**Kick-off: compact three-axis piezo stage**

Builders of microscopes and inspection tools want to move a sample, fibre, probe or small optic by fractions of a micrometre in X, Y and Z. Their space is too small for three separate stages. We will offer one compact three-axis piezo stage and expect to build 300 a year. It is a premium product: performance comes before cost, but dedicated tooling must justify itself at this volume.

**Performance**
- Travel per axis: 100 µm under feedback, and at least 120 µm without it.
- Payload 1.5 kg; push or pull of 15 N along any axis at the platform's middle.
- Lowest resonance without payload: at least 300 Hz.
- Scans through whole shifts for years, with no play, lubricant or shed particles.
- With power off, survives a careless 80 N hand push at the platform's middle.

**Size and surroundings**
- Within 45 x 45 x 52 mm, cables excepted, and at most 210 g.
- Room air, 10 to 40 °C.

**What it must fit**
- The customer's flat plate, with four M2.5 threads on a 35 mm square. The mounting screws must be reachable from above with the stage closed and the payload off.
- Payload carriers that need four M2.5 threads on a 30 mm square and four M2 threads on a 20 mm square. An overlong payload screw must not reach the mechanism.
- Our existing controller. Each axis has a -30 to +150 V output and an input for a 350 ohm full strain-gauge bridge. Each uses one screened six-core cable with a 2.8 mm jacket.

**Safety and service**
- All metal that a user can touch must be earthed through the cable screens.
- If one axis fails, the factory must be able to replace that axis without scrapping the other two.

The designer's answer:

## What 120 µm in a 45 mm square means

A catalogue stack of 5 x 5 x 18 mm grows 28 µm over the controller's range, or 1.56 µm per millimetre. Driving the platform directly through 120 µm would take 77 mm of stack. The motion therefore has to be amplified at least 4.3 times, and I aim for 140 µm.

Amplification costs stiffness. A stack of 60 N/µm behind a gain g feels like 60/g² at the platform, and a 15 N pull reaches the ceramic as 15 g. The ceramic must never go into tension, so it needs a preload.

## Choosing the mechanism

| Choice | Taken | Alternative and why it loses |
|---|---|---|
| Guide | Bending leaves | Rolling guides have friction and need lubricant |
| Amplifier | Diamond of four links round the stack | A 5:1 lever with a 3 mm short arm turns 9 mrad over 28 µm, and needs another hinge to keep that off the ceramic |
| Axes | Three separate frames in a chain | X nested inside Y in one plate: 40 mm of inner frame plus two 3.7 mm legs is 47.4 mm before any clearance. One failed axis also scraps both |

Each frame moves in its own plane. Z therefore stands upright against a wall, and Y and X lie flat above it. The height adds up as 3.3 mm to the Z frame's foot, 22 for Z, 8 for Y, 1.2 for a spacer, 8 for X, 1.2 for the plate's lands and 3.3 for the plate: 47 mm.

## Gain against stiffness

A link's run divided by its rise gives the ideal gain.

- **Z:** 8.69/1.1 = 7.9, so 28 µm becomes 221 µm. The stack's stiffness at the output is at most 60/7.9² = 0.96 N/µm.
- **X and Y:** about 8.68/1.4 = 6.2, giving 174 µm and at most 1.6 N/µm.

Bending necks and stretching links take part of this. I estimate that about 140 µm remains on each axis, still to be tested.

The stack with its shims is 0.024 mm (Z) or 0.038 mm (X, Y) longer than the gap between its seats. The estimated preload is 260 N, or 260/25 = 10.4 MPa. In Z, a 15 N pull takes off 15 x 7.9 = 119 N and leaves about 5.6 MPa. At -30 V the preload is only about 260 x 0.11/0.13 = 220 N, so about 4 MPa remains. The shims bear dry on their seats, so a knock can lift a seat off but cannot pull on the ceramic.

## Necks that bend for years

The links of the X and Y frames bend most. Preload and full voltage move the output 0.19 + 0.12 = 0.31 mm, half of it at each link. That turns a link by 0.155/7.23 = 21 mrad. In a neck 0.35 mm thick and 1.45 mm long this gives about 510 MPa of bending. The stack's force grows with the output to about 260 x 0.31/0.19 = 424 N, half of it in each link, which adds 76 MPa of direct stress. Hardened 17-4PH yields near 1,170 MPa, so the ratio is 0.50. Titanium would bend as far, but its lower modulus would make the links, and so the platform, softer.

Each guide is a pair of leaves, 0.2 mm (Z) or 0.15 mm thick at their ends and 0.525 mm between. The two rows lie 15.6 mm apart in Z, 23.9 in Y and 13.7 in X. Y gets the widest spacing because its legs can run on inside the cover.

Stops act along each axis. One way, the horn tips meet the foot. X and Y have the least room: 0.43 - 0.31 = 0.12 mm remains after preload and full voltage. The other way, a 0.3 mm shim on each horn closes most of the return cut.

## Pieces, and how to make 300 sets

| Piece | Material | Process and what it asks |
|---|---|---|
| Base | 6061-T6 | Milled and anodised; round inside corners, bare earth seats |
| Cover | 5052-H32 | Laser cut, three bends, anodised; inner radius 1.3 mm on 1.2 mm sheet, bare inside round its screws |
| Top plate | 6061-T6 | Milled from both sides, anodised; bare lands |
| Three frames | 17-4PH | Milled, aged, ground, then wire-cut; through cuts, with a start hole in each closed one |
| Spacer, long spacer | 304 | Laser cut, ground flat |
| Shims, stop shims | 304 | Laser cut; the stack's shims are lapped to fit |
| Cable clamps | 303 | Milled; open notch |
| Terminal boards | FR4 | Etched and routed |

The 0.35 mm cuts run through 8 mm of steel, 23 times their width, which rules out a milling cutter. Wire-cutting comes last, so no tool loads the finished leaves.

Stacks, gauges, screws, leads and cable are bought. No piece needs a mould or die of its own; the squaring jig's cost has still to be set against 300 a year.

## Holding the chain down

A 15 N push on the platform puts 15 x 44 = 660 N mm on the wall's root. The wall is 4.8 mm thick, and a buttress 19.4 mm wide deepens it to 9.8 mm. Four M2 screws hold the Z frame's core to it through a 1.2 mm spacer, which keeps the moving half clear.

Two M2.5 screws near the platform's middle join X to Y. The top plate sits on two lands on the X frame's horns.

Payload threads are 2.9 mm deep in blind holes. Bands under the plate leave 0.5 mm of floor.

## Three cables and one earth

Three boards and three clamps stack at the front under two M2 x 16 screws. A step in each clamp squeezes the 2.8 mm jacket to 2.3 mm. Screens meet gold lands on the boards. From there earth runs through clamps and flange to the wall, spacer, frames and plate, and from the base's lugs to the cover. Anodising insulates, and with 150 V inside, screws that must bite through it are too uncertain an earth. The plate's lands, and the faces where cover and base are screwed together, must therefore be masked too; so far the model leaves only flange and wall bare.

## Order of assembly

1. Bond gauge and shims to each stack, and lap the shims to suit the frame.
2. Press the frame's core to its stop, lay the stack in, release, then add the stop shims.
3. Screw the top plate to X. In a squaring jig, join Y to Z and X to Y.
4. Solder the cables, and stack boards and clamps on the base.
5. Screw the Z frame to the wall and solder the leads.
6. Slide the cover on from the front and screw it.

A failed axis is meant to come out as one frame with its stack.

## Check against the brief

| Target | Verdict |
|---|---|
| 45 x 45 x 52 mm | Met: 40 x 40 x 47 mm as cut; preload and travel add about 0.3 mm |
| 210 g | Met: the pieces add up to about 184 g. My own nominal 160 g is missed by 24 g, most of it spent on stiffness |
| 100 µm; 120 µm without feedback | To be tested; estimate 140 µm |
| 1.5 kg, 15 N | Ceramic stays compressed by the sum above; to be tested |
| 300 Hz unloaded | To be tested; Z is lowest: 0.6 N/µm on 0.12 kg gives about 360 Hz |
| Years of scanning | To be tested; fatigue margin in the necks is thin, with an estimated Goodman sum of 0.88 |
| No play, lubricant or particles | Play and lubricant: met by design, nothing slides. Particles: not shown; dry seats and wire-cut faces need a particle count |
| 80 N push, power off | To be tested; no stops act across the travel, so the stress in leaves and necks under a sideways 80 N must be worked out before release |
| Room air, 10 to 40 °C | To be tested; damp ages stacks under voltage, so their maker must state the life in room air |
| Mounting and payload patterns | Met: 35, 30 and 20 mm squares |
| Overlong payload screws | Met: blind holes, 3.6 mm deep in 4.1 mm of plate and band, with thread for only 2.9 mm |
| Mounting screws from above | Met with a ball-ended key. After preload, a straight 2 mm key touches the plate's rear right notch |
| Controller and cables | Met for voltage, bridge, jacket and cores (two drive, four bridge per axis); the cables' plugs are still to be chosen |
| Earthing | To be tested on every stage; the bare faces between plate, cover and their neighbours must first go into the model |
| Replacing one axis | Screwed joints free each frame, with recalibration. Not yet shown for Y: the X leads are glued to its frame, and freeing them unharmed has to be tried |

**Weak spots, still to be put to the buyers**
- Estimated stiffness at the platform is only 0.55 (X), 0.46 (Y) and 0.60 N/µm (Z). In Y, 15 N shifts it 15/0.46 = 33 µm.
- The gauges sit on the stacks, so feedback sees little of that bending or of thermal drift.
- With 1.5 kg aboard, Y resonates near 86 Hz (0.46 N/µm on 1.57 kg), so heavy payloads must be scanned slowly.
- A 15 N weight over a front corner hole sinks about 50 µm by estimate.
- Position is held only under power.

design.py (build123d, millimetres) builds the pieces and their assembly, and ends with product, the parts list, where each made piece names the folder of its shop programs. Its other words: bodies: what moves as one, the first standing still; joins: how the copies of a body hold; joints: a tree, each at 0 in the pose drawn; order: each copy with the way it comes from, and how far; show: about six seconds of the product at work; stands: false if it is held, hung or bolted down; mounted: what a wall, door or bench holds; carries: the load of its use; yearly: how many are made in a year; spec: the ratings, loads, sizes and flows of such a product; harnesses: wires and cables with their ends, holds and runs, cut to length.

FILE: design.py
"""Compact three-axis piezo stage: three wire-cut flexure frames in a chain, base - Z - Y - X - top plate."""
from collections import namedtuple

from build123d import *

SIZE, HEIGHT = 40, 47
EDGE = SIZE / 2
M2, M2_CLEAR, M2_CBORE = 2, 2.2, 4.2
M1_6, M1_6_CLEAR = 1.6, 1.8
M2_5, M2_5_CLEAR = 2.5, 2.7
COARSE = {M1_6: 0.35, M2: 0.4, M2_5: 0.45}
PITCH = 5  # of the screws in the frames' joints
# Thread and length. Cap screws are A4-80, and all screws are set with threadlocker
CAP_SCREWS = {"Clamp screw": (M2, 16), "Wall screw": (M2, 8), "Yoke screw": (M2, 8), "Foot screw": (M2_5, 16), "Horn screw": (M1_6, 8)}

# Flexure frame: x along the stack, y along the legs, z through its thickness.
# Four pairs of leaves guide the core (waist, two horns) in the yoke (foot, two legs).
# The stack spreads a diamond of four links, which draws core and foot together: its 28 um become 140.
FRAME_T, LEG_Y, PAD_Y, MIDDLE_LEG_END = 8, 5, 22, 21
# foot: its corner's x and y, and its root's radius; row: y of the lower leaves; end: of the legs; waist: its half width;
# rise: of a link; stop: gap under the horns; squeeze: stack, glue and shims are this much longer than the gap between the seats;
# leaf: thickness of a guide leaf's ends; hinge, neck: thickness and length of a link's ends; link: its thickness between them
Frame = namedtuple("Frame", "foot row horn_top end waist rise stop squeeze leaf hinge neck link")
Z_FRAME = Frame((16.3, 0, 1.6), 4.6, 16.5, PAD_Y, 6.6, 1.1, 0.38, 0.024, 0.2, 0.25, 1.1, 1.2)
Y_FRAME = Frame((15, 0, 4), 4.3, 17.5, 30, 6.1, 1.41, 0.43, 0.038, 0.15, 0.35, 1.45, 1.7)
X_FRAME = Frame((12.5, 1, 1.6), 6.5, 19.85, PAD_Y, 6.1, 1.4, 0.43, 0.038, 0.15, 0.35, 1.45, 1.7)
PAD_H, PAD_THREAD = 0.4, 3.5
CUT, CUT_R, START_D = 0.35, 0.15, 0.8  # wire cut and its start holes
PAIR, SLOT, SLOT_R = 1.4, 1, 0.3  # over two guide leaves, and the least slot between their ends
LEAF_NECK = 2  # the ends of a ribbed leaf that stay thin
LEG_X, TOE_X, TOE_L = 16.3, 15.6, 1.2  # the toes stop the horns on their way back
STOP_W, STOP_L, STOP_T = 3.5, 5, 0.3  # a shim on each horn narrows that cut, so that it shuts before the links yield
POST_X, BOSS_X, TIP_X, TIP_W = 0.5, 1.2, 10.6, 1.2  # the lower leaves run from the foot's boss to the horns' tips
LINK_RAMP, LINK_R = 0.3, 0.35
LINK_Y, BRIDGE_X = 3.4, 12.1  # the links leave room for the stack's solder joints
HAUNCH, SHIN_X, SHIN_R = 4, 18, 1.6  # the Y frame's longer waist and legs
LIGHT_HOLE, LIGHT_D = (2, 25), 6  # lightens that waist
LEG_HOLE_X, HORN_HOLE_X = 18.1, 14.2
JOINT_Y = 15.5
REAR_HORN_HOLES, FRONT_HORN_HOLES = ([(x, JOINT_Y - PITCH / 2), (x, JOINT_Y + PITCH / 2)] for x in (-HORN_HOLE_X, HORN_HOLE_X))
HORN_RECESS = 4  # takes the horn's whole width
HORN_SCREW, WAIST_SCREW = (HORN_HOLE_X, 10.1), (5, 18.2)  # hold the Z frame's core
CORE_HOLES = [(side * x, y) for side in (-1, 1) for x, y in (HORN_SCREW, WAIST_SCREW)]
PAD_HOLES = [(x, z) for x in (-LEG_HOLE_X, LEG_HOLE_X) for z in (-PITCH / 2, PITCH / 2)]
FRONT_PAD_HOLES = PAD_HOLES[2:]
# Both arrows point the way that a rising voltage moves the platform
Z_ARROW = [(6.5, 0), (14.7, 0), (13.7, 0.8), (16.5, 0), (13.7, -0.8), (14.7, 0)]
X_ARROW = [(LEG_Y + PAD_Y - y, z) for y, z in Z_ARROW]
ARROW_DEPTH = 0.1
RECESS_X, RECESS_W, RECESS_DEPTH, RECESS_R = 16.1, 9.2, 2.4, 2

# Piezo stack: 28 um from -30 to +150 V, 60 N/um.
# Its preload of 260 N moves Z by 0.13, and X and Y by 0.19; the frames are drawn as cut
STACK_L, STACK_W = 18, 5
SOLDER_W, SOLDER_H = 2.5, 0.75  # the coated joints of its leads, on two opposite faces
SHIM_T = 0.2  # with its glue line; lapped on the cured stack to suit the frame, which sets the preload
GAUGE_L, GAUGE_W, GAUGE_T = 11, 4.6, 0.1

SPACER_W, SPACER_T, SPACER_R = 3.4, 1.2, 4  # narrower than a horn, so that nothing else is clamped
LONG_SPACER_L, LONG_SPACER_W = 14, 4.8

# Where the frames lie
Z_MID, Z_FOOT, X_FOOT = 5, 3.3, 7
Y_MID = Z_FOOT + PAD_Y + FRAME_T / 2
X_MID = Y_MID + FRAME_T + SPACER_T
Z_AXIS = Location((0, Z_MID, Z_FOOT), (90, 0, 0))
Y_AXIS = Location((0, EDGE, Y_MID), (0, 0, 180))
X_AXIS = Location((X_FOOT, 0, X_MID), (180, 0, 90))
YOKE_HOLES = [(x, EDGE - Z_MID + z) for x, z in PAD_HOLES]
CROSS_X, CROSS_Y = 3.5, -4.7  # the X frame's foot is screwed to the Y frame's waist here, near the platform's middle
CROSS_YS = [CROSS_Y - PITCH / 2, CROSS_Y + PITCH / 2]
WAIST_HOLES, FOOT_HOLES = [(-CROSS_X, EDGE - y) for y in CROSS_YS], [(-y, X_FOOT - CROSS_X) for y in CROSS_YS]

# Cover and base
COVER_Y, COVER_T, COVER_R, COVER_TOP = 15, 1.2, 2.5, 42.3
GAP = 1  # round the moving frames
COVER_NOTCH_X, COVER_NOTCH_Z = 2.7, X_MID - FRAME_T / 2 - GAP
RETURN_X = 7  # the rear return closes the back as far as the X frame
RETURN_NOTCH_X, RETURN_NOTCH_Z = 11, 36.3  # passes the Y leads as the cover slides on
COVER_PLAY = 0.1  # a side, for the scatter of the bends
PORT_W, PORT_TOP = 17, 21
FLANGE_T, MOUNT_SQUARE, MOUNT_D = 3, 35, M2_5_CLEAR  # ISO 273 fine holes for M2.5
WALL_X, WALL_Y, WALL_TOP = 18, Z_MID + FRAME_T / 2 + SPACER_T, Y_MID - FRAME_T / 2 - GAP
WALL_HOLES = [(x, Z_FOOT + y) for x, y in CORE_HOLES]
WALL_CBORE = 7.2  # from the buttress's back
BUTTRESS_X = 9.7  # braces the wall against a push in Y
HEEL_X, HEEL_TOP = 13.5, 10.8  # the buttress's heel reaches out to the rear mounting screws
RAIL_X, RAIL_TOP, RAIL_R = 17, 7.5, 2.1
LUG_X, LUG_T, LUG_FRONT, LUG_BACK = EDGE - COVER_T - COVER_PLAY, 2.7, -12, -1
SIDE_YS, SIDE_Z = [-9.9, -2.9], 5.6
SIDE_CLEAR, SIDE_HEAD, SIDE_SINK = 2, 3, 3.6
SIDE_L = 4

# Top plate
PLATE_T = HEIGHT - (X_MID + FRAME_T / 2 + SPACER_T)
NOTCH, NOTCH_R = 4, 2
PAYLOAD_HOLES = {2.5: 30, 2: 20}  # thread: side of its square
PAYLOAD_THREAD, PAYLOAD_DRILLED = 2.9, 3.6  # blind, so that no screw reaches the flexures
BAND_H, BAND_R, LAND_L = 0.8, 2.1, 8.4  # two bands underneath hold the holes' floors and the lands for the horns
TOP_HOLES = [(X_FOOT - y, -x) for x, y in FRONT_HORN_HOLES]
BLIND_HOLES, BLIND_THREAD = [(X_FOOT - y, -x) for x, y in REAR_HORN_HOLES], 3
TOP_HEAD, TOP_HEAD_H, TOP_SINK, TOP_SUNK = 3.8, 1.2, 4.2, 0.2
TOP_RIM = TOP_SUNK + TOP_HEAD_H - (TOP_SINK - M2) / 2
TOP_L = 8

# Terminal boards and clamps. The controller limits the current.
# Earth runs from each cable's screen to gold lands on both faces of its board, through the clamps to the flange, and from the
# wall through the spacer to the frames. Flange and wall are left bare of anodising under the board and the spacer
CLAMP_L, CLAMP_W, CLAMP_H, CABLE_NOTCH = 15.5, 5, 5, 3
CABLE_D, GRIP_H, GRIP_L, GRIP_R = 2.8, 2.3, 1.5, 1.3  # a step at the back of the notch squeezes the jacket
CLAMP_HOLES = [(-5, 0), (5, 0)]
CLAMP_CBORE = 3.8
CLAMP_Y = CLAMP_W / 2 - EDGE
BOARD_T = 0.8
BOARD_L = 16.5
BOARD_ZS = [FLANGE_T + i * (BOARD_T + CLAMP_H) for i in range(3)]
CLAMP_TOP = BOARD_ZS[-1] + BOARD_T + CLAMP_H

ON_FLOOR = (Align.CENTER, Align.CENTER, Align.MIN)
HANGING = (Align.CENTER, Align.CENTER, Align.MAX)
UPWARD = (180, 0, 0)


def flip_x(corners):
    return [(-x, *rest) for x, *rest in reversed(corners)]


def flip_y(corners):
    return [(x, -y, *rest) for x, y, *rest in reversed(corners)]


def profile(corners):
    """A face from corners (x, y) or (x, y, radius)."""
    with BuildSketch(mode=Mode.PRIVATE) as sketch:
        with BuildLine():
            Polyline([corner[:2] for corner in corners], close=True)
        make_face()
        for x, y, radius in (corner for corner in corners if len(corner) == 3):
            fillet(sketch.vertices().sort_by_distance((x, y, 0))[0], radius)
    return sketch.sketch


def link_flank(frame, side):
    """Inner (-1) or outer (+1) flank of an amplifier link, from post to seat, about the stack's axis."""
    seat = STACK_L / 2 + SHIM_T - frame.squeeze / 2
    inner, outer, thin, thick = POST_X + frame.neck, seat - frame.neck, frame.hinge, frame.link
    stations = [(POST_X, thin), (inner, thin), (inner + LINK_RAMP, thick), (outer - LINK_RAMP, thick), (outer, thin), (seat, thin)]
    return [(x, LINK_Y + frame.rise * (seat - x) / (seat - POST_X) + side * t / 2, LINK_R) for x, t in stations]


def bridge_room(frame):
    """Half the height of the room that the amplifier lies in."""
    return max(y for _, y, _ in link_flank(frame, 1)) + CUT


def stack_y(frame):
    return frame.row + PAIR + bridge_room(frame)


def leaf_pairs(frame):
    """Both ends and the middle line of the lower and the upper pair."""
    return [(BOSS_X, TIP_X, frame.row + PAIR / 2), (frame.waist, TOE_X, frame.end - PAD_H - PAIR / 2)]


def leaf_slot(frame, start, end, y):
    """Parts two leaves, which are ribbed between their ends."""
    reach, flank = (end - start) / 2, PAIR / 2 - frame.leaf
    quarter = [(reach, flank, SLOT_R), (reach - LEAF_NECK, flank, SLOT_R), (reach - LEAF_NECK - SLOT_R, CUT / 2)]
    half = flip_y(quarter) + quarter
    return [(start + reach + u, y + v, *r) for u, v, *r in half + flip_x(half)]


def bridge_cut(frame):
    """Frees two links and their seat from the core."""
    flank, room, bevel = link_flank(frame, 1), bridge_room(frame), BRIDGE_X - TIP_X
    seat_top = LINK_Y + frame.hinge / 2
    bridge = [(POST_X, room, CUT_R), *flank, (TIP_X, seat_top), (BRIDGE_X, seat_top - bevel)]
    core = [(BRIDGE_X + CUT, seat_top - bevel + CUT), (TIP_X, seat_top + 2 * CUT)]
    corners = [*bridge, *flip_y(bridge), (TIP_X, -room, CUT_R), *flip_y(core), *core, (TIP_X / 3, room)]
    return [(x, stack_y(frame) + y, *r) for x, y, *r in corners]


def knee(frame):
    """Where a horn's flank turns in toward its tip."""
    return LEG_X - CUT, frame.row + LEG_X - CUT - TIP_X - TIP_W


def horn_cut(frame):
    """Frees a horn from foot and leg. Its tip and its top are the stops; over a low horn it opens into a window."""
    (x, y), floor, tip = knee(frame), frame.row - frame.stop, TIP_X + TIP_W
    toe, leaf = frame.horn_top + CUT, frame.end - PAD_H - PAIR
    top = [(frame.waist, leaf), (frame.waist, frame.horn_top)]
    if toe + SLOT < leaf:
        haunch = min(frame.horn_top + HAUNCH, leaf - 2 * CUT)
        top = [(TOE_X - TOE_L, toe), (TOE_X, leaf), top[0], (frame.waist, haunch), (BRIDGE_X, frame.horn_top)]
    return [(*corner, CUT_R) for corner in [(BOSS_X, frame.row), (BOSS_X, floor), (tip + CUT_R, floor), (LEG_X, y - CUT), (LEG_X, toe),
                                            *top, (x, frame.horn_top), (x, y), (tip, frame.row)]]


def wire_cuts(frame):
    """The through cuts that free amplifier, leaves and core, and leave a pad on each leg"""
    seat = link_flank(frame, -1) + flip_y(link_flank(frame, -1))
    stack = [(x, stack_y(frame) + y, r) for x, y, r in seat + flip_x(seat)]
    relief = [(LEG_X, frame.end - PAD_H, CUT_R), (LEG_X, frame.end + 1)]
    right = [*[leaf_slot(frame, *pair) for pair in leaf_pairs(frame)], bridge_cut(frame), horn_cut(frame)]
    return [relief + flip_x(relief), stack, *[side for cut in right for side in (cut, flip_x(cut))]]


def start_holes(frame):
    """One for the wire in each closed cut"""
    right = [*[(end - SLOT, y) for _, end, y in leaf_pairs(frame)], (TIP_X - SLOT, frame.row + PAIR + SLOT), knee(frame)]
    return [*flip_x(right), (0, stack_y(frame)), *right]


def frame_outline(frame):
    """The Y frame's legs run on inside the cover, to spread its leaves"""
    x, y, radius = frame.foot
    leg = [(EDGE, MIDDLE_LEG_END), (SHIN_X, MIDDLE_LEG_END, SHIN_R), (SHIN_X, frame.end)] if frame.end > PAD_Y else [(EDGE, frame.end)]
    half = [(x, y), (x, LEG_Y, radius), (EDGE, LEG_Y), *leg]
    return half + flip_x(half)


def spacer_outline():
    """A U under the Z frame's horns and waist"""
    (x, low), (inner, high), w = HORN_SCREW, WAIST_SCREW, SPACER_W / 2
    half = [(x - w, high - w, SPACER_R), (x - w, low - M2), (x + w / 2, low - M2), (x + w, low - M2 + w / 2),
            (x + w, Z_FRAME.horn_top - TOE_L / 2), (inner + M2 / 2, high + w)]
    return half + flip_x(half)


def rail_outline():
    half = [(RAIL_X, WALL_Y, RAIL_R), (RAIL_X, 0, RAIL_R), (LUG_X - LUG_T, LUG_BACK), (LUG_X - LUG_T, LUG_FRONT), (LUG_X, LUG_FRONT),
            (LUG_X, LUG_BACK), (WALL_X, 0, RAIL_R), *wall_outline(HEEL_X)[1:4]]
    return half + flip_x(half)


def wall_outline(buttress):
    half = [(WALL_X, WALL_Y), (WALL_X, COVER_Y), (buttress, COVER_Y, RAIL_R), (buttress, EDGE)]
    return half + flip_x(half)


def band_outline():
    far, near = max(PAYLOAD_HOLES.values()) / 2 + BAND_R, min(PAYLOAD_HOLES.values()) / 2 - BAND_R
    half = [(far, near), (far, far, BAND_R)]
    return half + flip_x(half)


def plate_outline():
    notch = [(EDGE, EDGE - NOTCH), (EDGE - NOTCH, EDGE - NOTCH, NOTCH_R), (EDGE - NOTCH, EDGE)]
    half = flip_y(notch) + notch
    return half + flip_x(half)


def cover_opening():
    """The edge of the side walls round the Z and Y frames, as (y, z)."""
    z_side, y_side = Z_MID - FRAME_T / 2 - GAP, EDGE - MIDDLE_LEG_END - GAP
    return [(z_side, FLANGE_T), (z_side, WALL_TOP), (y_side, WALL_TOP), (y_side, Y_MID + FRAME_T / 2 + GAP)]


def side_places(x):
    """The cover's screws."""
    return [Location((side * x, y, SIDE_Z), (0, side * 90, 0)) for side in (1, -1) for y in SIDE_YS]


def make_base():
    with BuildPart() as base:
        Box(SIZE, SIZE, FLANGE_T, align=ON_FLOOR)
        with GridLocations(MOUNT_SQUARE, MOUNT_SQUARE, 2, 2):
            Hole(MOUNT_D / 2)
        with Locations([(x, CLAMP_Y) for x, _ in CLAMP_HOLES]):
            Hole(M2 / 2)
        extrude(profile(rail_outline()), RAIL_TOP, dir=(0, 0, 1))
        extrude(profile(wall_outline(HEEL_X)), HEEL_TOP, dir=(0, 0, 1))
        extrude(profile(wall_outline(BUTTRESS_X)), WALL_TOP, dir=(0, 0, 1))
        with Locations([Location((x, EDGE, z), (-90, 0, 0)) for x, z in WALL_HOLES]):
            CounterBoreHole(M2_CLEAR / 2, M2_CBORE / 2, WALL_CBORE, EDGE - WALL_Y)
        with Locations(side_places(LUG_X)):
            Hole(M1_6 / 2, LUG_T)
    return base.part


def make_cover():
    with BuildPart() as cover:
        with BuildSketch(Plane.XY.offset(FLANGE_T)):
            RectangleRounded(SIZE, 2 * COVER_Y, COVER_R)
            offset(amount=-COVER_T, mode=Mode.SUBTRACT)
        extrude(amount=COVER_TOP - FLANGE_T)
        with BuildSketch(Plane.YZ):
            edge = cover_opening()
            add(profile([*edge, (EDGE, edge[-1][1]), (EDGE, FLANGE_T)]))
        extrude(amount=EDGE, both=True, mode=Mode.SUBTRACT)
        with Locations((COVER_NOTCH_X, 0, COVER_NOTCH_Z)):
            Box(SIZE, SIZE, SIZE, align=(Align.MAX, Align.CENTER, Align.MIN), mode=Mode.SUBTRACT)
        with Locations((0, COVER_Y)):
            Box(2 * RETURN_X, 2 * COVER_R, HEIGHT, align=ON_FLOOR, mode=Mode.SUBTRACT)
            Box(2 * RETURN_NOTCH_X, 2 * COVER_R, RETURN_NOTCH_Z, align=ON_FLOOR, mode=Mode.SUBTRACT)
        Box(PORT_W, SIZE, PORT_TOP, align=ON_FLOOR, mode=Mode.SUBTRACT)
        with Locations(side_places(EDGE)):
            CounterSinkHole(SIDE_CLEAR / 2, SIDE_SINK / 2, COVER_T, 90)
    return cover.part


def flexure(frame, holes, arrow=()):
    """What the three frames share. holes: the places of each diameter."""
    with BuildPart() as body:
        with BuildSketch():
            add(profile(frame_outline(frame)))
            for cut in wire_cuts(frame):
                add(profile(cut), mode=Mode.SUBTRACT)
            for d, places in {START_D: start_holes(frame), **holes}.items():
                with Locations(places):
                    Circle(d / 2, mode=Mode.SUBTRACT)
        extrude(amount=FRAME_T / 2, both=True)
        if arrow:
            with BuildSketch(Plane.YZ.offset(EDGE)):
                for start, end in zip(arrow, arrow[1:]):
                    SlotCenterPoint((Vector(start) + Vector(end)) / 2, end, 2 * ARROW_DEPTH)
            extrude(amount=-ARROW_DEPTH, mode=Mode.SUBTRACT)
    return body.part


def make_lower_frame():
    """The Z frame: its core is screwed to the wall, and its pads carry the Y frame."""
    with BuildPart() as frame:
        add(flexure(Z_FRAME, {M2: CORE_HOLES}, Z_ARROW))
        with Locations([Location((x, PAD_Y, z), (-90, 0, 0)) for x, z in PAD_HOLES]):
            Hole(M2 / 2, PAD_THREAD)
    return frame.part


def make_upper_frame():
    """The X frame: its foot is screwed to the Y frame, and both horns carry the top plate."""
    with BuildPart() as frame:
        add(flexure(X_FRAME, {M2_5: FOOT_HOLES, M2: FRONT_HORN_HOLES, M1_6_CLEAR: REAR_HORN_HOLES}, X_ARROW))
        with Locations([Location((x, LEG_Y, z), (90, 0, 0)) for x, z in FRONT_PAD_HOLES]):
            Hole(M2 / 2, PAD_THREAD)
        with BuildSketch(Plane.XY.offset(FRAME_T / 2)):
            with Locations((-HORN_HOLE_X, JOINT_Y)):
                SlotCenterToCenter(PITCH, HORN_RECESS, rotation=90)  # for the horn screws' heads
        extrude(amount=-RECESS_DEPTH, mode=Mode.SUBTRACT)
    return frame.part


def make_middle_frame():
    """The Y frame: its legs are screwed to the Z frame, and its waist carries the X frame."""
    with BuildPart() as frame:
        add(flexure(Y_FRAME, {M2_CLEAR: YOKE_HOLES, M2_5_CLEAR: WAIST_HOLES, LIGHT_D: [LIGHT_HOLE]}))
        with BuildSketch(Plane.XY.offset(FRAME_T / 2)):
            with Locations((-EDGE, EDGE - Z_MID), (EDGE, EDGE - Z_MID)):
                RectangleRounded(2 * (EDGE - RECESS_X), RECESS_W, RECESS_R)
        extrude(amount=-RECESS_DEPTH, mode=Mode.SUBTRACT)
    return frame.part


def make_top_plate():
    with BuildPart() as plate:
        extrude(profile(plate_outline()), PLATE_T, dir=(0, 0, -1))
        with BuildSketch(Plane.XY.offset(-PLATE_T)):
            add(profile(band_outline()))
            mirror(about=Plane.XZ)
        extrude(amount=BAND_H, dir=(0, 0, -1))
        with Locations([(X_FOOT - JOINT_Y, y, -PLATE_T) for y in (-HORN_HOLE_X, HORN_HOLE_X)]):
            Box(LAND_L, SPACER_W, SPACER_T, align=HANGING)
        with Locations([Location((x, y, -PLATE_T - SPACER_T), UPWARD) for x, y in BLIND_HOLES]):
            Hole(M1_6 / 2, BLIND_THREAD)
        for thread, square in PAYLOAD_HOLES.items():
            with GridLocations(square, square, 2, 2):
                Hole(thread / 2, PAYLOAD_THREAD)
                Hole((thread - COARSE[thread]) / 2, PAYLOAD_DRILLED)
        with Locations(TOP_HOLES):
            Hole(TOP_SINK / 2, TOP_RIM)
        with Locations([(x, y, -TOP_RIM) for x, y in TOP_HOLES]):
            CounterSinkHole(M2_CLEAR / 2, TOP_SINK / 2, counter_sink_angle=90)
    return plate.part


def make_spacer():
    with BuildPart() as spacer:
        extrude(profile(spacer_outline()), SPACER_T, dir=(0, 0, 1))
        with Locations(CORE_HOLES):
            Hole(M2_CLEAR / 2)
    return spacer.part


def make_long_spacer():
    with BuildPart() as spacer:
        Box(LONG_SPACER_W, LONG_SPACER_L, SPACER_T, align=ON_FLOOR)
        with GridLocations(0, PITCH, 1, 2):
            Hole(M2_5_CLEAR / 2)
    return spacer.part


def make_shim():
    with BuildPart() as shim:
        Box(STACK_W, STACK_W, SHIM_T, align=ON_FLOOR)
    return shim.part


def make_stop_shim():
    with BuildPart() as shim:
        Box(STOP_W, STOP_L, STOP_T, align=ON_FLOOR)
    return shim.part


def make_cable_clamp():
    with BuildPart() as clamp:
        Box(CLAMP_L, CLAMP_W, CLAMP_H, align=ON_FLOOR)
        Box(CABLE_NOTCH, CLAMP_W, GRIP_H, align=ON_FLOOR, mode=Mode.SUBTRACT)
        with BuildSketch():
            with Locations((0, -GRIP_L)):
                RectangleRounded(CABLE_NOTCH, CLAMP_W, GRIP_R)
        extrude(amount=CABLE_NOTCH, mode=Mode.SUBTRACT)
        with Locations([(x, y, CLAMP_H) for x, y in CLAMP_HOLES]):
            CounterBoreHole(M2_CLEAR / 2, M2_CBORE / 2, CLAMP_CBORE)
    return clamp.part


def make_terminal_board():
    with BuildPart() as board:
        with Locations((0, (BOARD_L - CLAMP_W) / 2)):
            Box(CLAMP_L, BOARD_L, BOARD_T, align=ON_FLOOR)
        with Locations(CLAMP_HOLES):
            Hole(M2_CLEAR / 2)
    return board.part


def make_piezo_stack():
    with BuildPart() as stack:
        Box(STACK_L, STACK_W, STACK_W)
        Box(SOLDER_W, STACK_W + 2 * SOLDER_H, STACK_W)
    return stack.part


def make_strain_gauge():
    with BuildPart() as gauge:
        Box(GAUGE_L, GAUGE_W, GAUGE_T, align=ON_FLOOR)
    return gauge.part


def make_cap_screw(d, length):
    """ISO 4762."""
    head, key = {M1_6: (3, 1.5), M2: (3.8, 1.5), M2_5: (4.5, 2)}[d]
    with BuildPart() as screw:
        Cylinder(head / 2, d, align=ON_FLOOR)
        chamfer(screw.edges().sort_by(Axis.Z)[-1], 0.15)
        Cylinder(d / 2, length, align=HANGING)
        with BuildSketch(Plane.XY.offset(d)):
            RegularPolygon(key / 2, 6, major_radius=False)
        extrude(amount=-0.55 * d, mode=Mode.SUBTRACT)
    return screw.part


def make_plate_screw():
    """DIN 7991 M2."""
    with BuildPart() as screw:
        Cone(M2 / 2, M2 / 2 + TOP_HEAD_H, TOP_HEAD_H, align=HANGING)
        Cylinder(TOP_HEAD / 2, TOP_L, align=HANGING, mode=Mode.INTERSECT)
        Cylinder(M2 / 2, TOP_L, align=HANGING)
        with BuildSketch():
            RegularPolygon(0.65, 6, major_radius=False)
        extrude(amount=-0.8, mode=Mode.SUBTRACT)
    return screw.part


def make_cover_screw():
    """ISO 2009 M1.6."""
    with BuildPart() as screw:
        Cone(M1_6 / 2, SIDE_SINK / 2, (SIDE_SINK - M1_6) / 2, align=HANGING)
        Cylinder(SIDE_HEAD / 2, SIDE_L, align=HANGING, mode=Mode.INTERSECT)
        Cylinder(M1_6 / 2, SIDE_L, align=HANGING)
        Box(SIDE_HEAD, 0.45, 0.4, align=HANGING, mode=Mode.SUBTRACT)
    return screw.part


# Each stack is turned so that its gauge and leads face the open room
AXES = [(Z_AXIS, Z_FRAME, 180), (Y_AXIS, Y_FRAME, 180), (X_AXIS, X_FRAME, 0)]
STACKS = [axis * Location((0, stack_y(frame), 0), (0, 0, turn)) for axis, frame, turn in AXES]
HORN_TOPS = [axis * Location((x, frame.horn_top, 0), (-90, 0, 0)) for axis, frame, _ in AXES for x in (-HORN_HOLE_X, HORN_HOLE_X)]

if __name__ == "__main__":
    cap = {name: make_cap_screw(*size) for name, size in CAP_SCREWS.items()}
    assembly = Compound(children=[
        Location() * make_base(),  # Base-1
        Location() * make_cover(),  # Cover-1
        Z_AXIS * make_lower_frame(),  # Lower frame-1
        Y_AXIS * make_middle_frame(),  # Middle frame-1
        X_AXIS * make_upper_frame(),  # Upper frame-1
        Location((0, 0, HEIGHT)) * make_top_plate(),  # Top plate-1
        Z_AXIS * Pos(Z=-FRAME_T / 2 - SPACER_T) * make_spacer(),  # Spacer-1
        Pos(CROSS_X, CROSS_Y, Y_MID + FRAME_T / 2) * make_long_spacer(),  # Long spacer-1
        *[place * make_piezo_stack() for place in STACKS],  # Piezo stack
        *[place * Pos(Z=STACK_W / 2) * make_strain_gauge() for place in STACKS],  # Strain gauge
        *[place * Rot(Y=a) * Pos(Z=STACK_L / 2) * make_shim() for place in STACKS for a in (90, -90)],  # Shim
        *[place * make_stop_shim() for place in HORN_TOPS],  # Stop shim
        *[Pos(0, CLAMP_Y, z) * make_terminal_board() for z in BOARD_ZS],  # Terminal board
        *[Pos(0, CLAMP_Y, z + BOARD_T) * make_cable_clamp() for z in BOARD_ZS],  # Cable clamp
        *[Pos(x, CLAMP_Y, CLAMP_TOP - CLAMP_CBORE) * cap["Clamp screw"] for x, _ in CLAMP_HOLES],  # Clamp screw
        *[Location((x, EDGE - WALL_CBORE, z), (-90, 0, 0)) * cap["Wall screw"] for x, z in WALL_HOLES],  # Wall screw
        *[Y_AXIS * Pos(x, y, FRAME_T / 2 - RECESS_DEPTH) * cap["Yoke screw"] for x, y in YOKE_HOLES],  # Yoke screw
        *[Y_AXIS * Location((x, y, -FRAME_T / 2), UPWARD) * cap["Foot screw"] for x, y in WAIST_HOLES],  # Foot screw
        *[X_AXIS * Pos(x, y, FRAME_T / 2 - RECESS_DEPTH) * cap["Horn screw"] for x, y in REAR_HORN_HOLES],  # Horn screw
        *[Pos(x, y, HEIGHT - TOP_SUNK) * make_plate_screw() for x, y in TOP_HOLES],  # Plate screw
        *[place * make_cover_screw() for place in side_places(EDGE)],  # Cover screw
    ])

FRAMES = {1: "Lower frame-1", 2: "Middle frame-1", 3: "Upper frame-1"}
TRAVEL = [-0.02, 0.12]  # at -30 V and at +150 V
VOLTS, PAYLOAD = 150, 15
STEEL, BLACK = "stainless steel", "black anodised"
DRIVE = [("PZT+", "red", 0.1), ("PZT-", "black", 0.1)]
SENSE = [("EXC+", "orange", 0.015), ("SIG+", "green", 0.001), ("SIG-", "white", 0.001), ("EXC-", "blue", 0.015)]
LEADS = {"Piezo stack": ("lead", 0, STACK_W + SOLDER_H, "J2", 1, DRIVE),
         "Strain gauge": ("solder", GAUGE_L / 2 - 0.7, 1, "J3", -1, SENSE)}
CORES = [*reversed(DRIVE), ("SCREEN", "grey", 0.1), *SENSE]  # the screen lies between drive and bridge
TACK = 0.7  # from a tacked lead's middle to the frame; the PTFE is etched to take the glue
TACK_X, TACK_Z = Y_FRAME.waist + TACK, Y_MID - FRAME_T / 2 - TACK


def copies(name, count):
    return [f"{name}-{n + 1}" for n in range(count)]


def stop_shims(n):
    return [f"Stop shim-{2 * n - 1}", f"Stop shim-{2 * n}"]


def drive_steps(n):
    """Gauge and shims are bonded to the stack. A vice presses the core to its stop, which spreads the seats,
    and the stack is laid in dry on a step that centres it. The stop shims go in once its preload has widened their cuts."""
    plane = Plane(STACKS[n - 1])
    return [{"group": f"stack {n}", "steps": [
                {"put": [f"Piezo stack-{n}"]},
                {"put": [f"Strain gauge-{n}"], "from": plane.z_dir, "travel": 10},
                {"put": [f"Shim-{2 * n - 1}"], "from": plane.x_dir, "travel": 10},
                {"put": [f"Shim-{2 * n}"], "from": -plane.x_dir, "travel": 10}]},
            {"group": f"axis {n}", "steps": [
                {"put": [FRAMES[n]]},
                {"put": [f"@stack {n}"], "from": plane.z_dir, "travel": 15},
                {"put": stop_shims(n), "from": plane.z_dir, "travel": 10}]}]


def harness(n, unit, out, route, tack=None, along=(0, 0, -1)):
    """Twisted leads from a stack or gauge to the side of its board. Y and X leads pass the Y frame's windows, tacked to its waist."""
    by, shift, pitch, ref, side, wires = LEADS[unit]
    plane = Plane(STACKS[n - 1] * Pos(shift, 0, STACK_W / 2 + GAUGE_T))
    return {"name": f"{unit} {n} leads", "after": f"@stack {n}",
            "ends": {"unit": {"on": f"{unit}-{n}", "by": by, "at": plane.origin, "out": out, "row": plane.y_dir, "pitch": pitch},
                     "pads": {"board": f"Terminal board-{n}", "ref": ref, "by": "solder", "out": [side, 0, 0.6], "after": "Wall screw-1"}},
            "holds": {"tack": {"by": "glue", "on": FRAMES[2], "at": tack, "along": along, "after": "Foot screw-1"}} if tack else {},
            "runs": [{"via": ["unit", *route, "pads"], "cover": "twisted"}],
            "wires": [[net, f"unit.{pin}", f"pads.{pin}", f"AWG36 PTFE {colour}", amps]
                      for pin, (net, colour, amps) in enumerate(wires, 1)]}


def cable(n):
    """Soldered to its board before the clamp goes on."""
    z = BOARD_ZS[n - 1] + BOARD_T + GRIP_H / 2
    cores = [[net, str(pin), str(pin), colour, amps] for pin, (net, colour, amps) in enumerate(CORES, 1)]
    return {"name": f"Cable {n}", "after": f"Terminal board-{n}",
            "ends": {"controller": {"by": "open", "at": [0, -EDGE, z], "out": [0, 1, 0]},
                     "jacket": {"by": "strip", "at": [0, GAP - COVER_Y, z], "along": [0, 1, 0]},
                     "pads": {"board": f"Terminal board-{n}", "ref": "J1", "by": "solder", "out": [0, -1, 0.4]}},
            "runs": [{"via": ["controller", CLAMP_W + GAP, "jacket", 5, "pads"], "dressed": True}],
            "cables": [{"kind": "6x0.03 screened PTFE cable", "d": CABLE_D, "from": "controller", "to": "jacket", "cores": cores}],
            "wires": [[net, f"jacket.{pin}", f"pads.{pin}", f"AWG32 PTFE {colour}", amps] for net, pin, _, colour, amps in cores]}


product = {
    "name": "Compact three-axis piezo stage",
    "yearly": 300,
    "pieces": {
        "Base": {"folder": "base", "material": "aluminium 6061-T6", "finish": BLACK},
        "Cover": {"folder": "cover", "material": "aluminium 5052-H32", "finish": BLACK},
        "Top plate": {"folder": "top_plate", "material": "aluminium 6061-T6", "finish": BLACK},
        "Lower frame": {"folder": "lower_frame", "material": "stainless steel 17-4PH", "finish": STEEL},
        "Middle frame": {"folder": "middle_frame", "material": "stainless steel 17-4PH", "finish": STEEL},
        "Upper frame": {"folder": "upper_frame", "material": "stainless steel 17-4PH", "finish": STEEL},
        "Spacer": {"folder": "spacer", "material": "stainless steel 304", "finish": STEEL},
        "Long spacer": {"folder": "long_spacer", "material": "stainless steel 304", "finish": STEEL},
        "Shim": {"folder": "shim", "material": "stainless steel 304", "finish": STEEL},
        "Stop shim": {"folder": "stop_shim", "material": "stainless steel 304", "finish": STEEL},
        "Cable clamp": {"folder": "cable_clamp", "material": "stainless steel 303", "finish": STEEL},
        "Terminal board": {"folder": "terminal_board", "material": "FR4", "finish": "green"},
        "Piezo stack": {"bought": "multilayer piezo stack actuator 5 x 5 x 18, 150 V, 28 um, 1.5 uF, with leads",
                        "material": "ceramic PZT", "finish": "dark green plastic", "grams": 3.5},
        "Strain gauge": {"bought": "foil strain gauge sensor, full bridge 350 ohm, 11 x 4.6",
                         "material": "polyimide", "finish": "#c8822a plastic", "grams": 0.02},
        **{name: {"bought": f"ISO4762 M{d}x{length}", "finish": STEEL} for name, (d, length) in CAP_SCREWS.items()},
        "Plate screw": {"bought": "countersunk hex socket screw DIN 7991 M2x8", "material": "stainless steel 304", "finish": STEEL,
                        "threads": [{"male": True, "d": M2, "pitch": 0.4, "from": [0, 0, -1.2], "to": [0, 0, -TOP_L]}]},
        "Cover screw": {"bought": "slotted countersunk screw ISO 2009 M1.6x4", "material": "stainless steel 304", "finish": STEEL,
                        "threads": [{"male": True, "d": M1_6, "pitch": 0.35, "from": [0, 0, -0.8], "to": [0, 0, -SIDE_L]}]},
    },
    # Each frame spans two bodies, and its stack travels half as far as the output; both go with the held half
    "bodies": {
        "base": ["Base-1"],
        "z carriage": ["Middle frame-1", *copies("Yoke screw", 4), "Piezo stack-2", "Strain gauge-2", "Shim-3", "Shim-4", *stop_shims(2)],
        "y carriage": ["Upper frame-1", "Long spacer-1", *copies("Foot screw", 2), "Piezo stack-3", "Strain gauge-3", "Shim-5", "Shim-6",
                       *stop_shims(3)],
        "platform": ["Top plate-1", *copies("Plate screw", 2), *copies("Horn screw", 2)],
    },
    # Both shims bear dry on their seats. A fillet of epoxy locates one, so that an overload cannot pull on the ceramic
    "joins": [*[[part, f"Piezo stack-{n}", "glue"] for n in FRAMES for part in (f"Strain gauge-{n}", f"Shim-{2 * n - 1}", f"Shim-{2 * n}")],
              *[[f"Shim-{2 * n - 1}", frame, "glue"] for n, frame in FRAMES.items()],
              *[[shim, frame, "glue"] for n, frame in FRAMES.items() for shim in stop_shims(n)]],
    # Nothing slides: the leaves bend, and the voltage ends the range short of the stops, which act along the travel only
    "joints": [{"name": name, "type": "slide", "on": on, "moves": moves, "at": STACKS[n - 1].position, "axis": axis, "range": TRAVEL}
               for n, name, on, moves, axis in [(1, "z", "base", "z carriage", [0, 0, 1]),
                                                (2, "y", "z carriage", "y carriage", [0, 1, 0]),
                                                (3, "x", "y carriage", "platform", [1, 0, 0])]],
    "order": [
        *drive_steps(1), *drive_steps(2), *drive_steps(3),
        {"group": "head", "steps": [
            {"put": ["@axis 3"]},
            {"put": ["Top plate-1"], "from": [0, 0, 1], "travel": 15},
            {"put": copies("Plate screw", 2), "from": [0, 0, 1], "travel": 15},
            {"put": copies("Horn screw", 2), "from": [0, 0, -1], "travel": 15}]},
        {"group": "axes", "steps": [  # in a squaring jig, with the screws open to a torque driver
            {"put": ["@axis 1"]},
            {"put": ["@axis 2"], "from": [0, 0, 1], "travel": 20},
            {"put": copies("Yoke screw", 4), "from": [0, 0, 1], "travel": 15},
            {"put": ["Long spacer-1"], "from": [0, 0, 1], "travel": 10},
            {"put": ["@head"], "from": [0, 0, 1], "travel": 20},
            {"put": copies("Foot screw", 2), "from": [0, 0, -1], "travel": 40}]},
        {"put": ["Base-1"]},
        *[{"put": [f"{piece}-{n}"], "from": [0, 0, 1], "travel": 35} for n in FRAMES for piece in ("Terminal board", "Cable clamp")],
        {"put": copies("Clamp screw", 2), "from": [0, 0, 1], "travel": 35},
        {"put": ["Spacer-1"], "from": [0, 0, 1], "travel": 20},  # the base lies on its back until the wall screws are tight
        {"put": ["@axes"], "path": [[0, -0.5, 0], [0, 0, 30]]},
        {"put": copies("Wall screw", 4), "from": [0, 1, 0], "travel": 20},
        {"put": ["Cover-1"], "from": [0, -1, 0], "travel": 40},
        {"put": ["Cover screw-1", "Cover screw-2"], "from": [1, 0, 0], "travel": 10},
        {"put": ["Cover screw-3", "Cover screw-4"], "from": [-1, 0, 0], "travel": 10},
    ],
    "harnesses": [
        harness(1, "Piezo stack", [1.5, -1, 0], [26, [8, 0, 13], [11, -3, 9], [11, -8, 6.5]]),
        harness(1, "Strain gauge", [-1.5, -1, 0], [20, [-7, 0, 13], [-11, -3, 9], [-11, -7, 6.5]]),
        harness(2, "Piezo stack", [1.5, 0, 1], [22, [5, 7.3, 33.3], [8, 5.5, 34.7], [8, 1, 34.7], "tack", 25, [12, -8, 15]],
                [TACK_X, -2.5, Y_MID]),
        harness(2, "Strain gauge", [1.5, 0, 1], [24, [8.5, 9, 34.5], [9.5, 5, 35], [9, -2, 35], "tack", 37, [0, -7, 20], [-12, -7, 16]],
                [TACK_X, -5.5, Y_MID]),
        harness(3, "Piezo stack", [-1.5, -0.6, -1], [22, [-11, -2.5, 32], [-11, -2.5, 27], "tack", 26, [5, -4, 23], [11, -8, 19]],
                [-3, -1.2, TACK_Z], [1, 0, 0]),
        harness(3, "Strain gauge", [-0.3, 0, -1], [17, "tack", 17, [-10, -6, 21]], [-TACK_X, -5.5, Y_MID]),
        *[cable(n) for n in FRAMES]],
    "show": [{"move": {joint: end}, "seconds": 1} for end in reversed(TRAVEL) for joint in "zyx"],
    "carries": [{"on": ["Top plate-1"], "newtons": PAYLOAD}],
    "stands": False,
    "mounted": ["Base-1"],
    "spec": {"size": [SIZE, SIZE, HEIGHT], "grams": 160, "volts": VOLTS, "watts": 0.5, "range_c": [10, 40],
             "loads": [{"on": "Top plate-1", "newtons": PAYLOAD, "way": way, "at": [0, 0, HEIGHT]}
                       for way in ([1, 0, 0], [0, 1, 0], [0, 0, 1])],
             "mates": [["Base-1", f"holes {MOUNT_SQUARE}"], *[["Top plate-1", f"holes {side}"] for side in PAYLOAD_HOLES.values()]]},
}
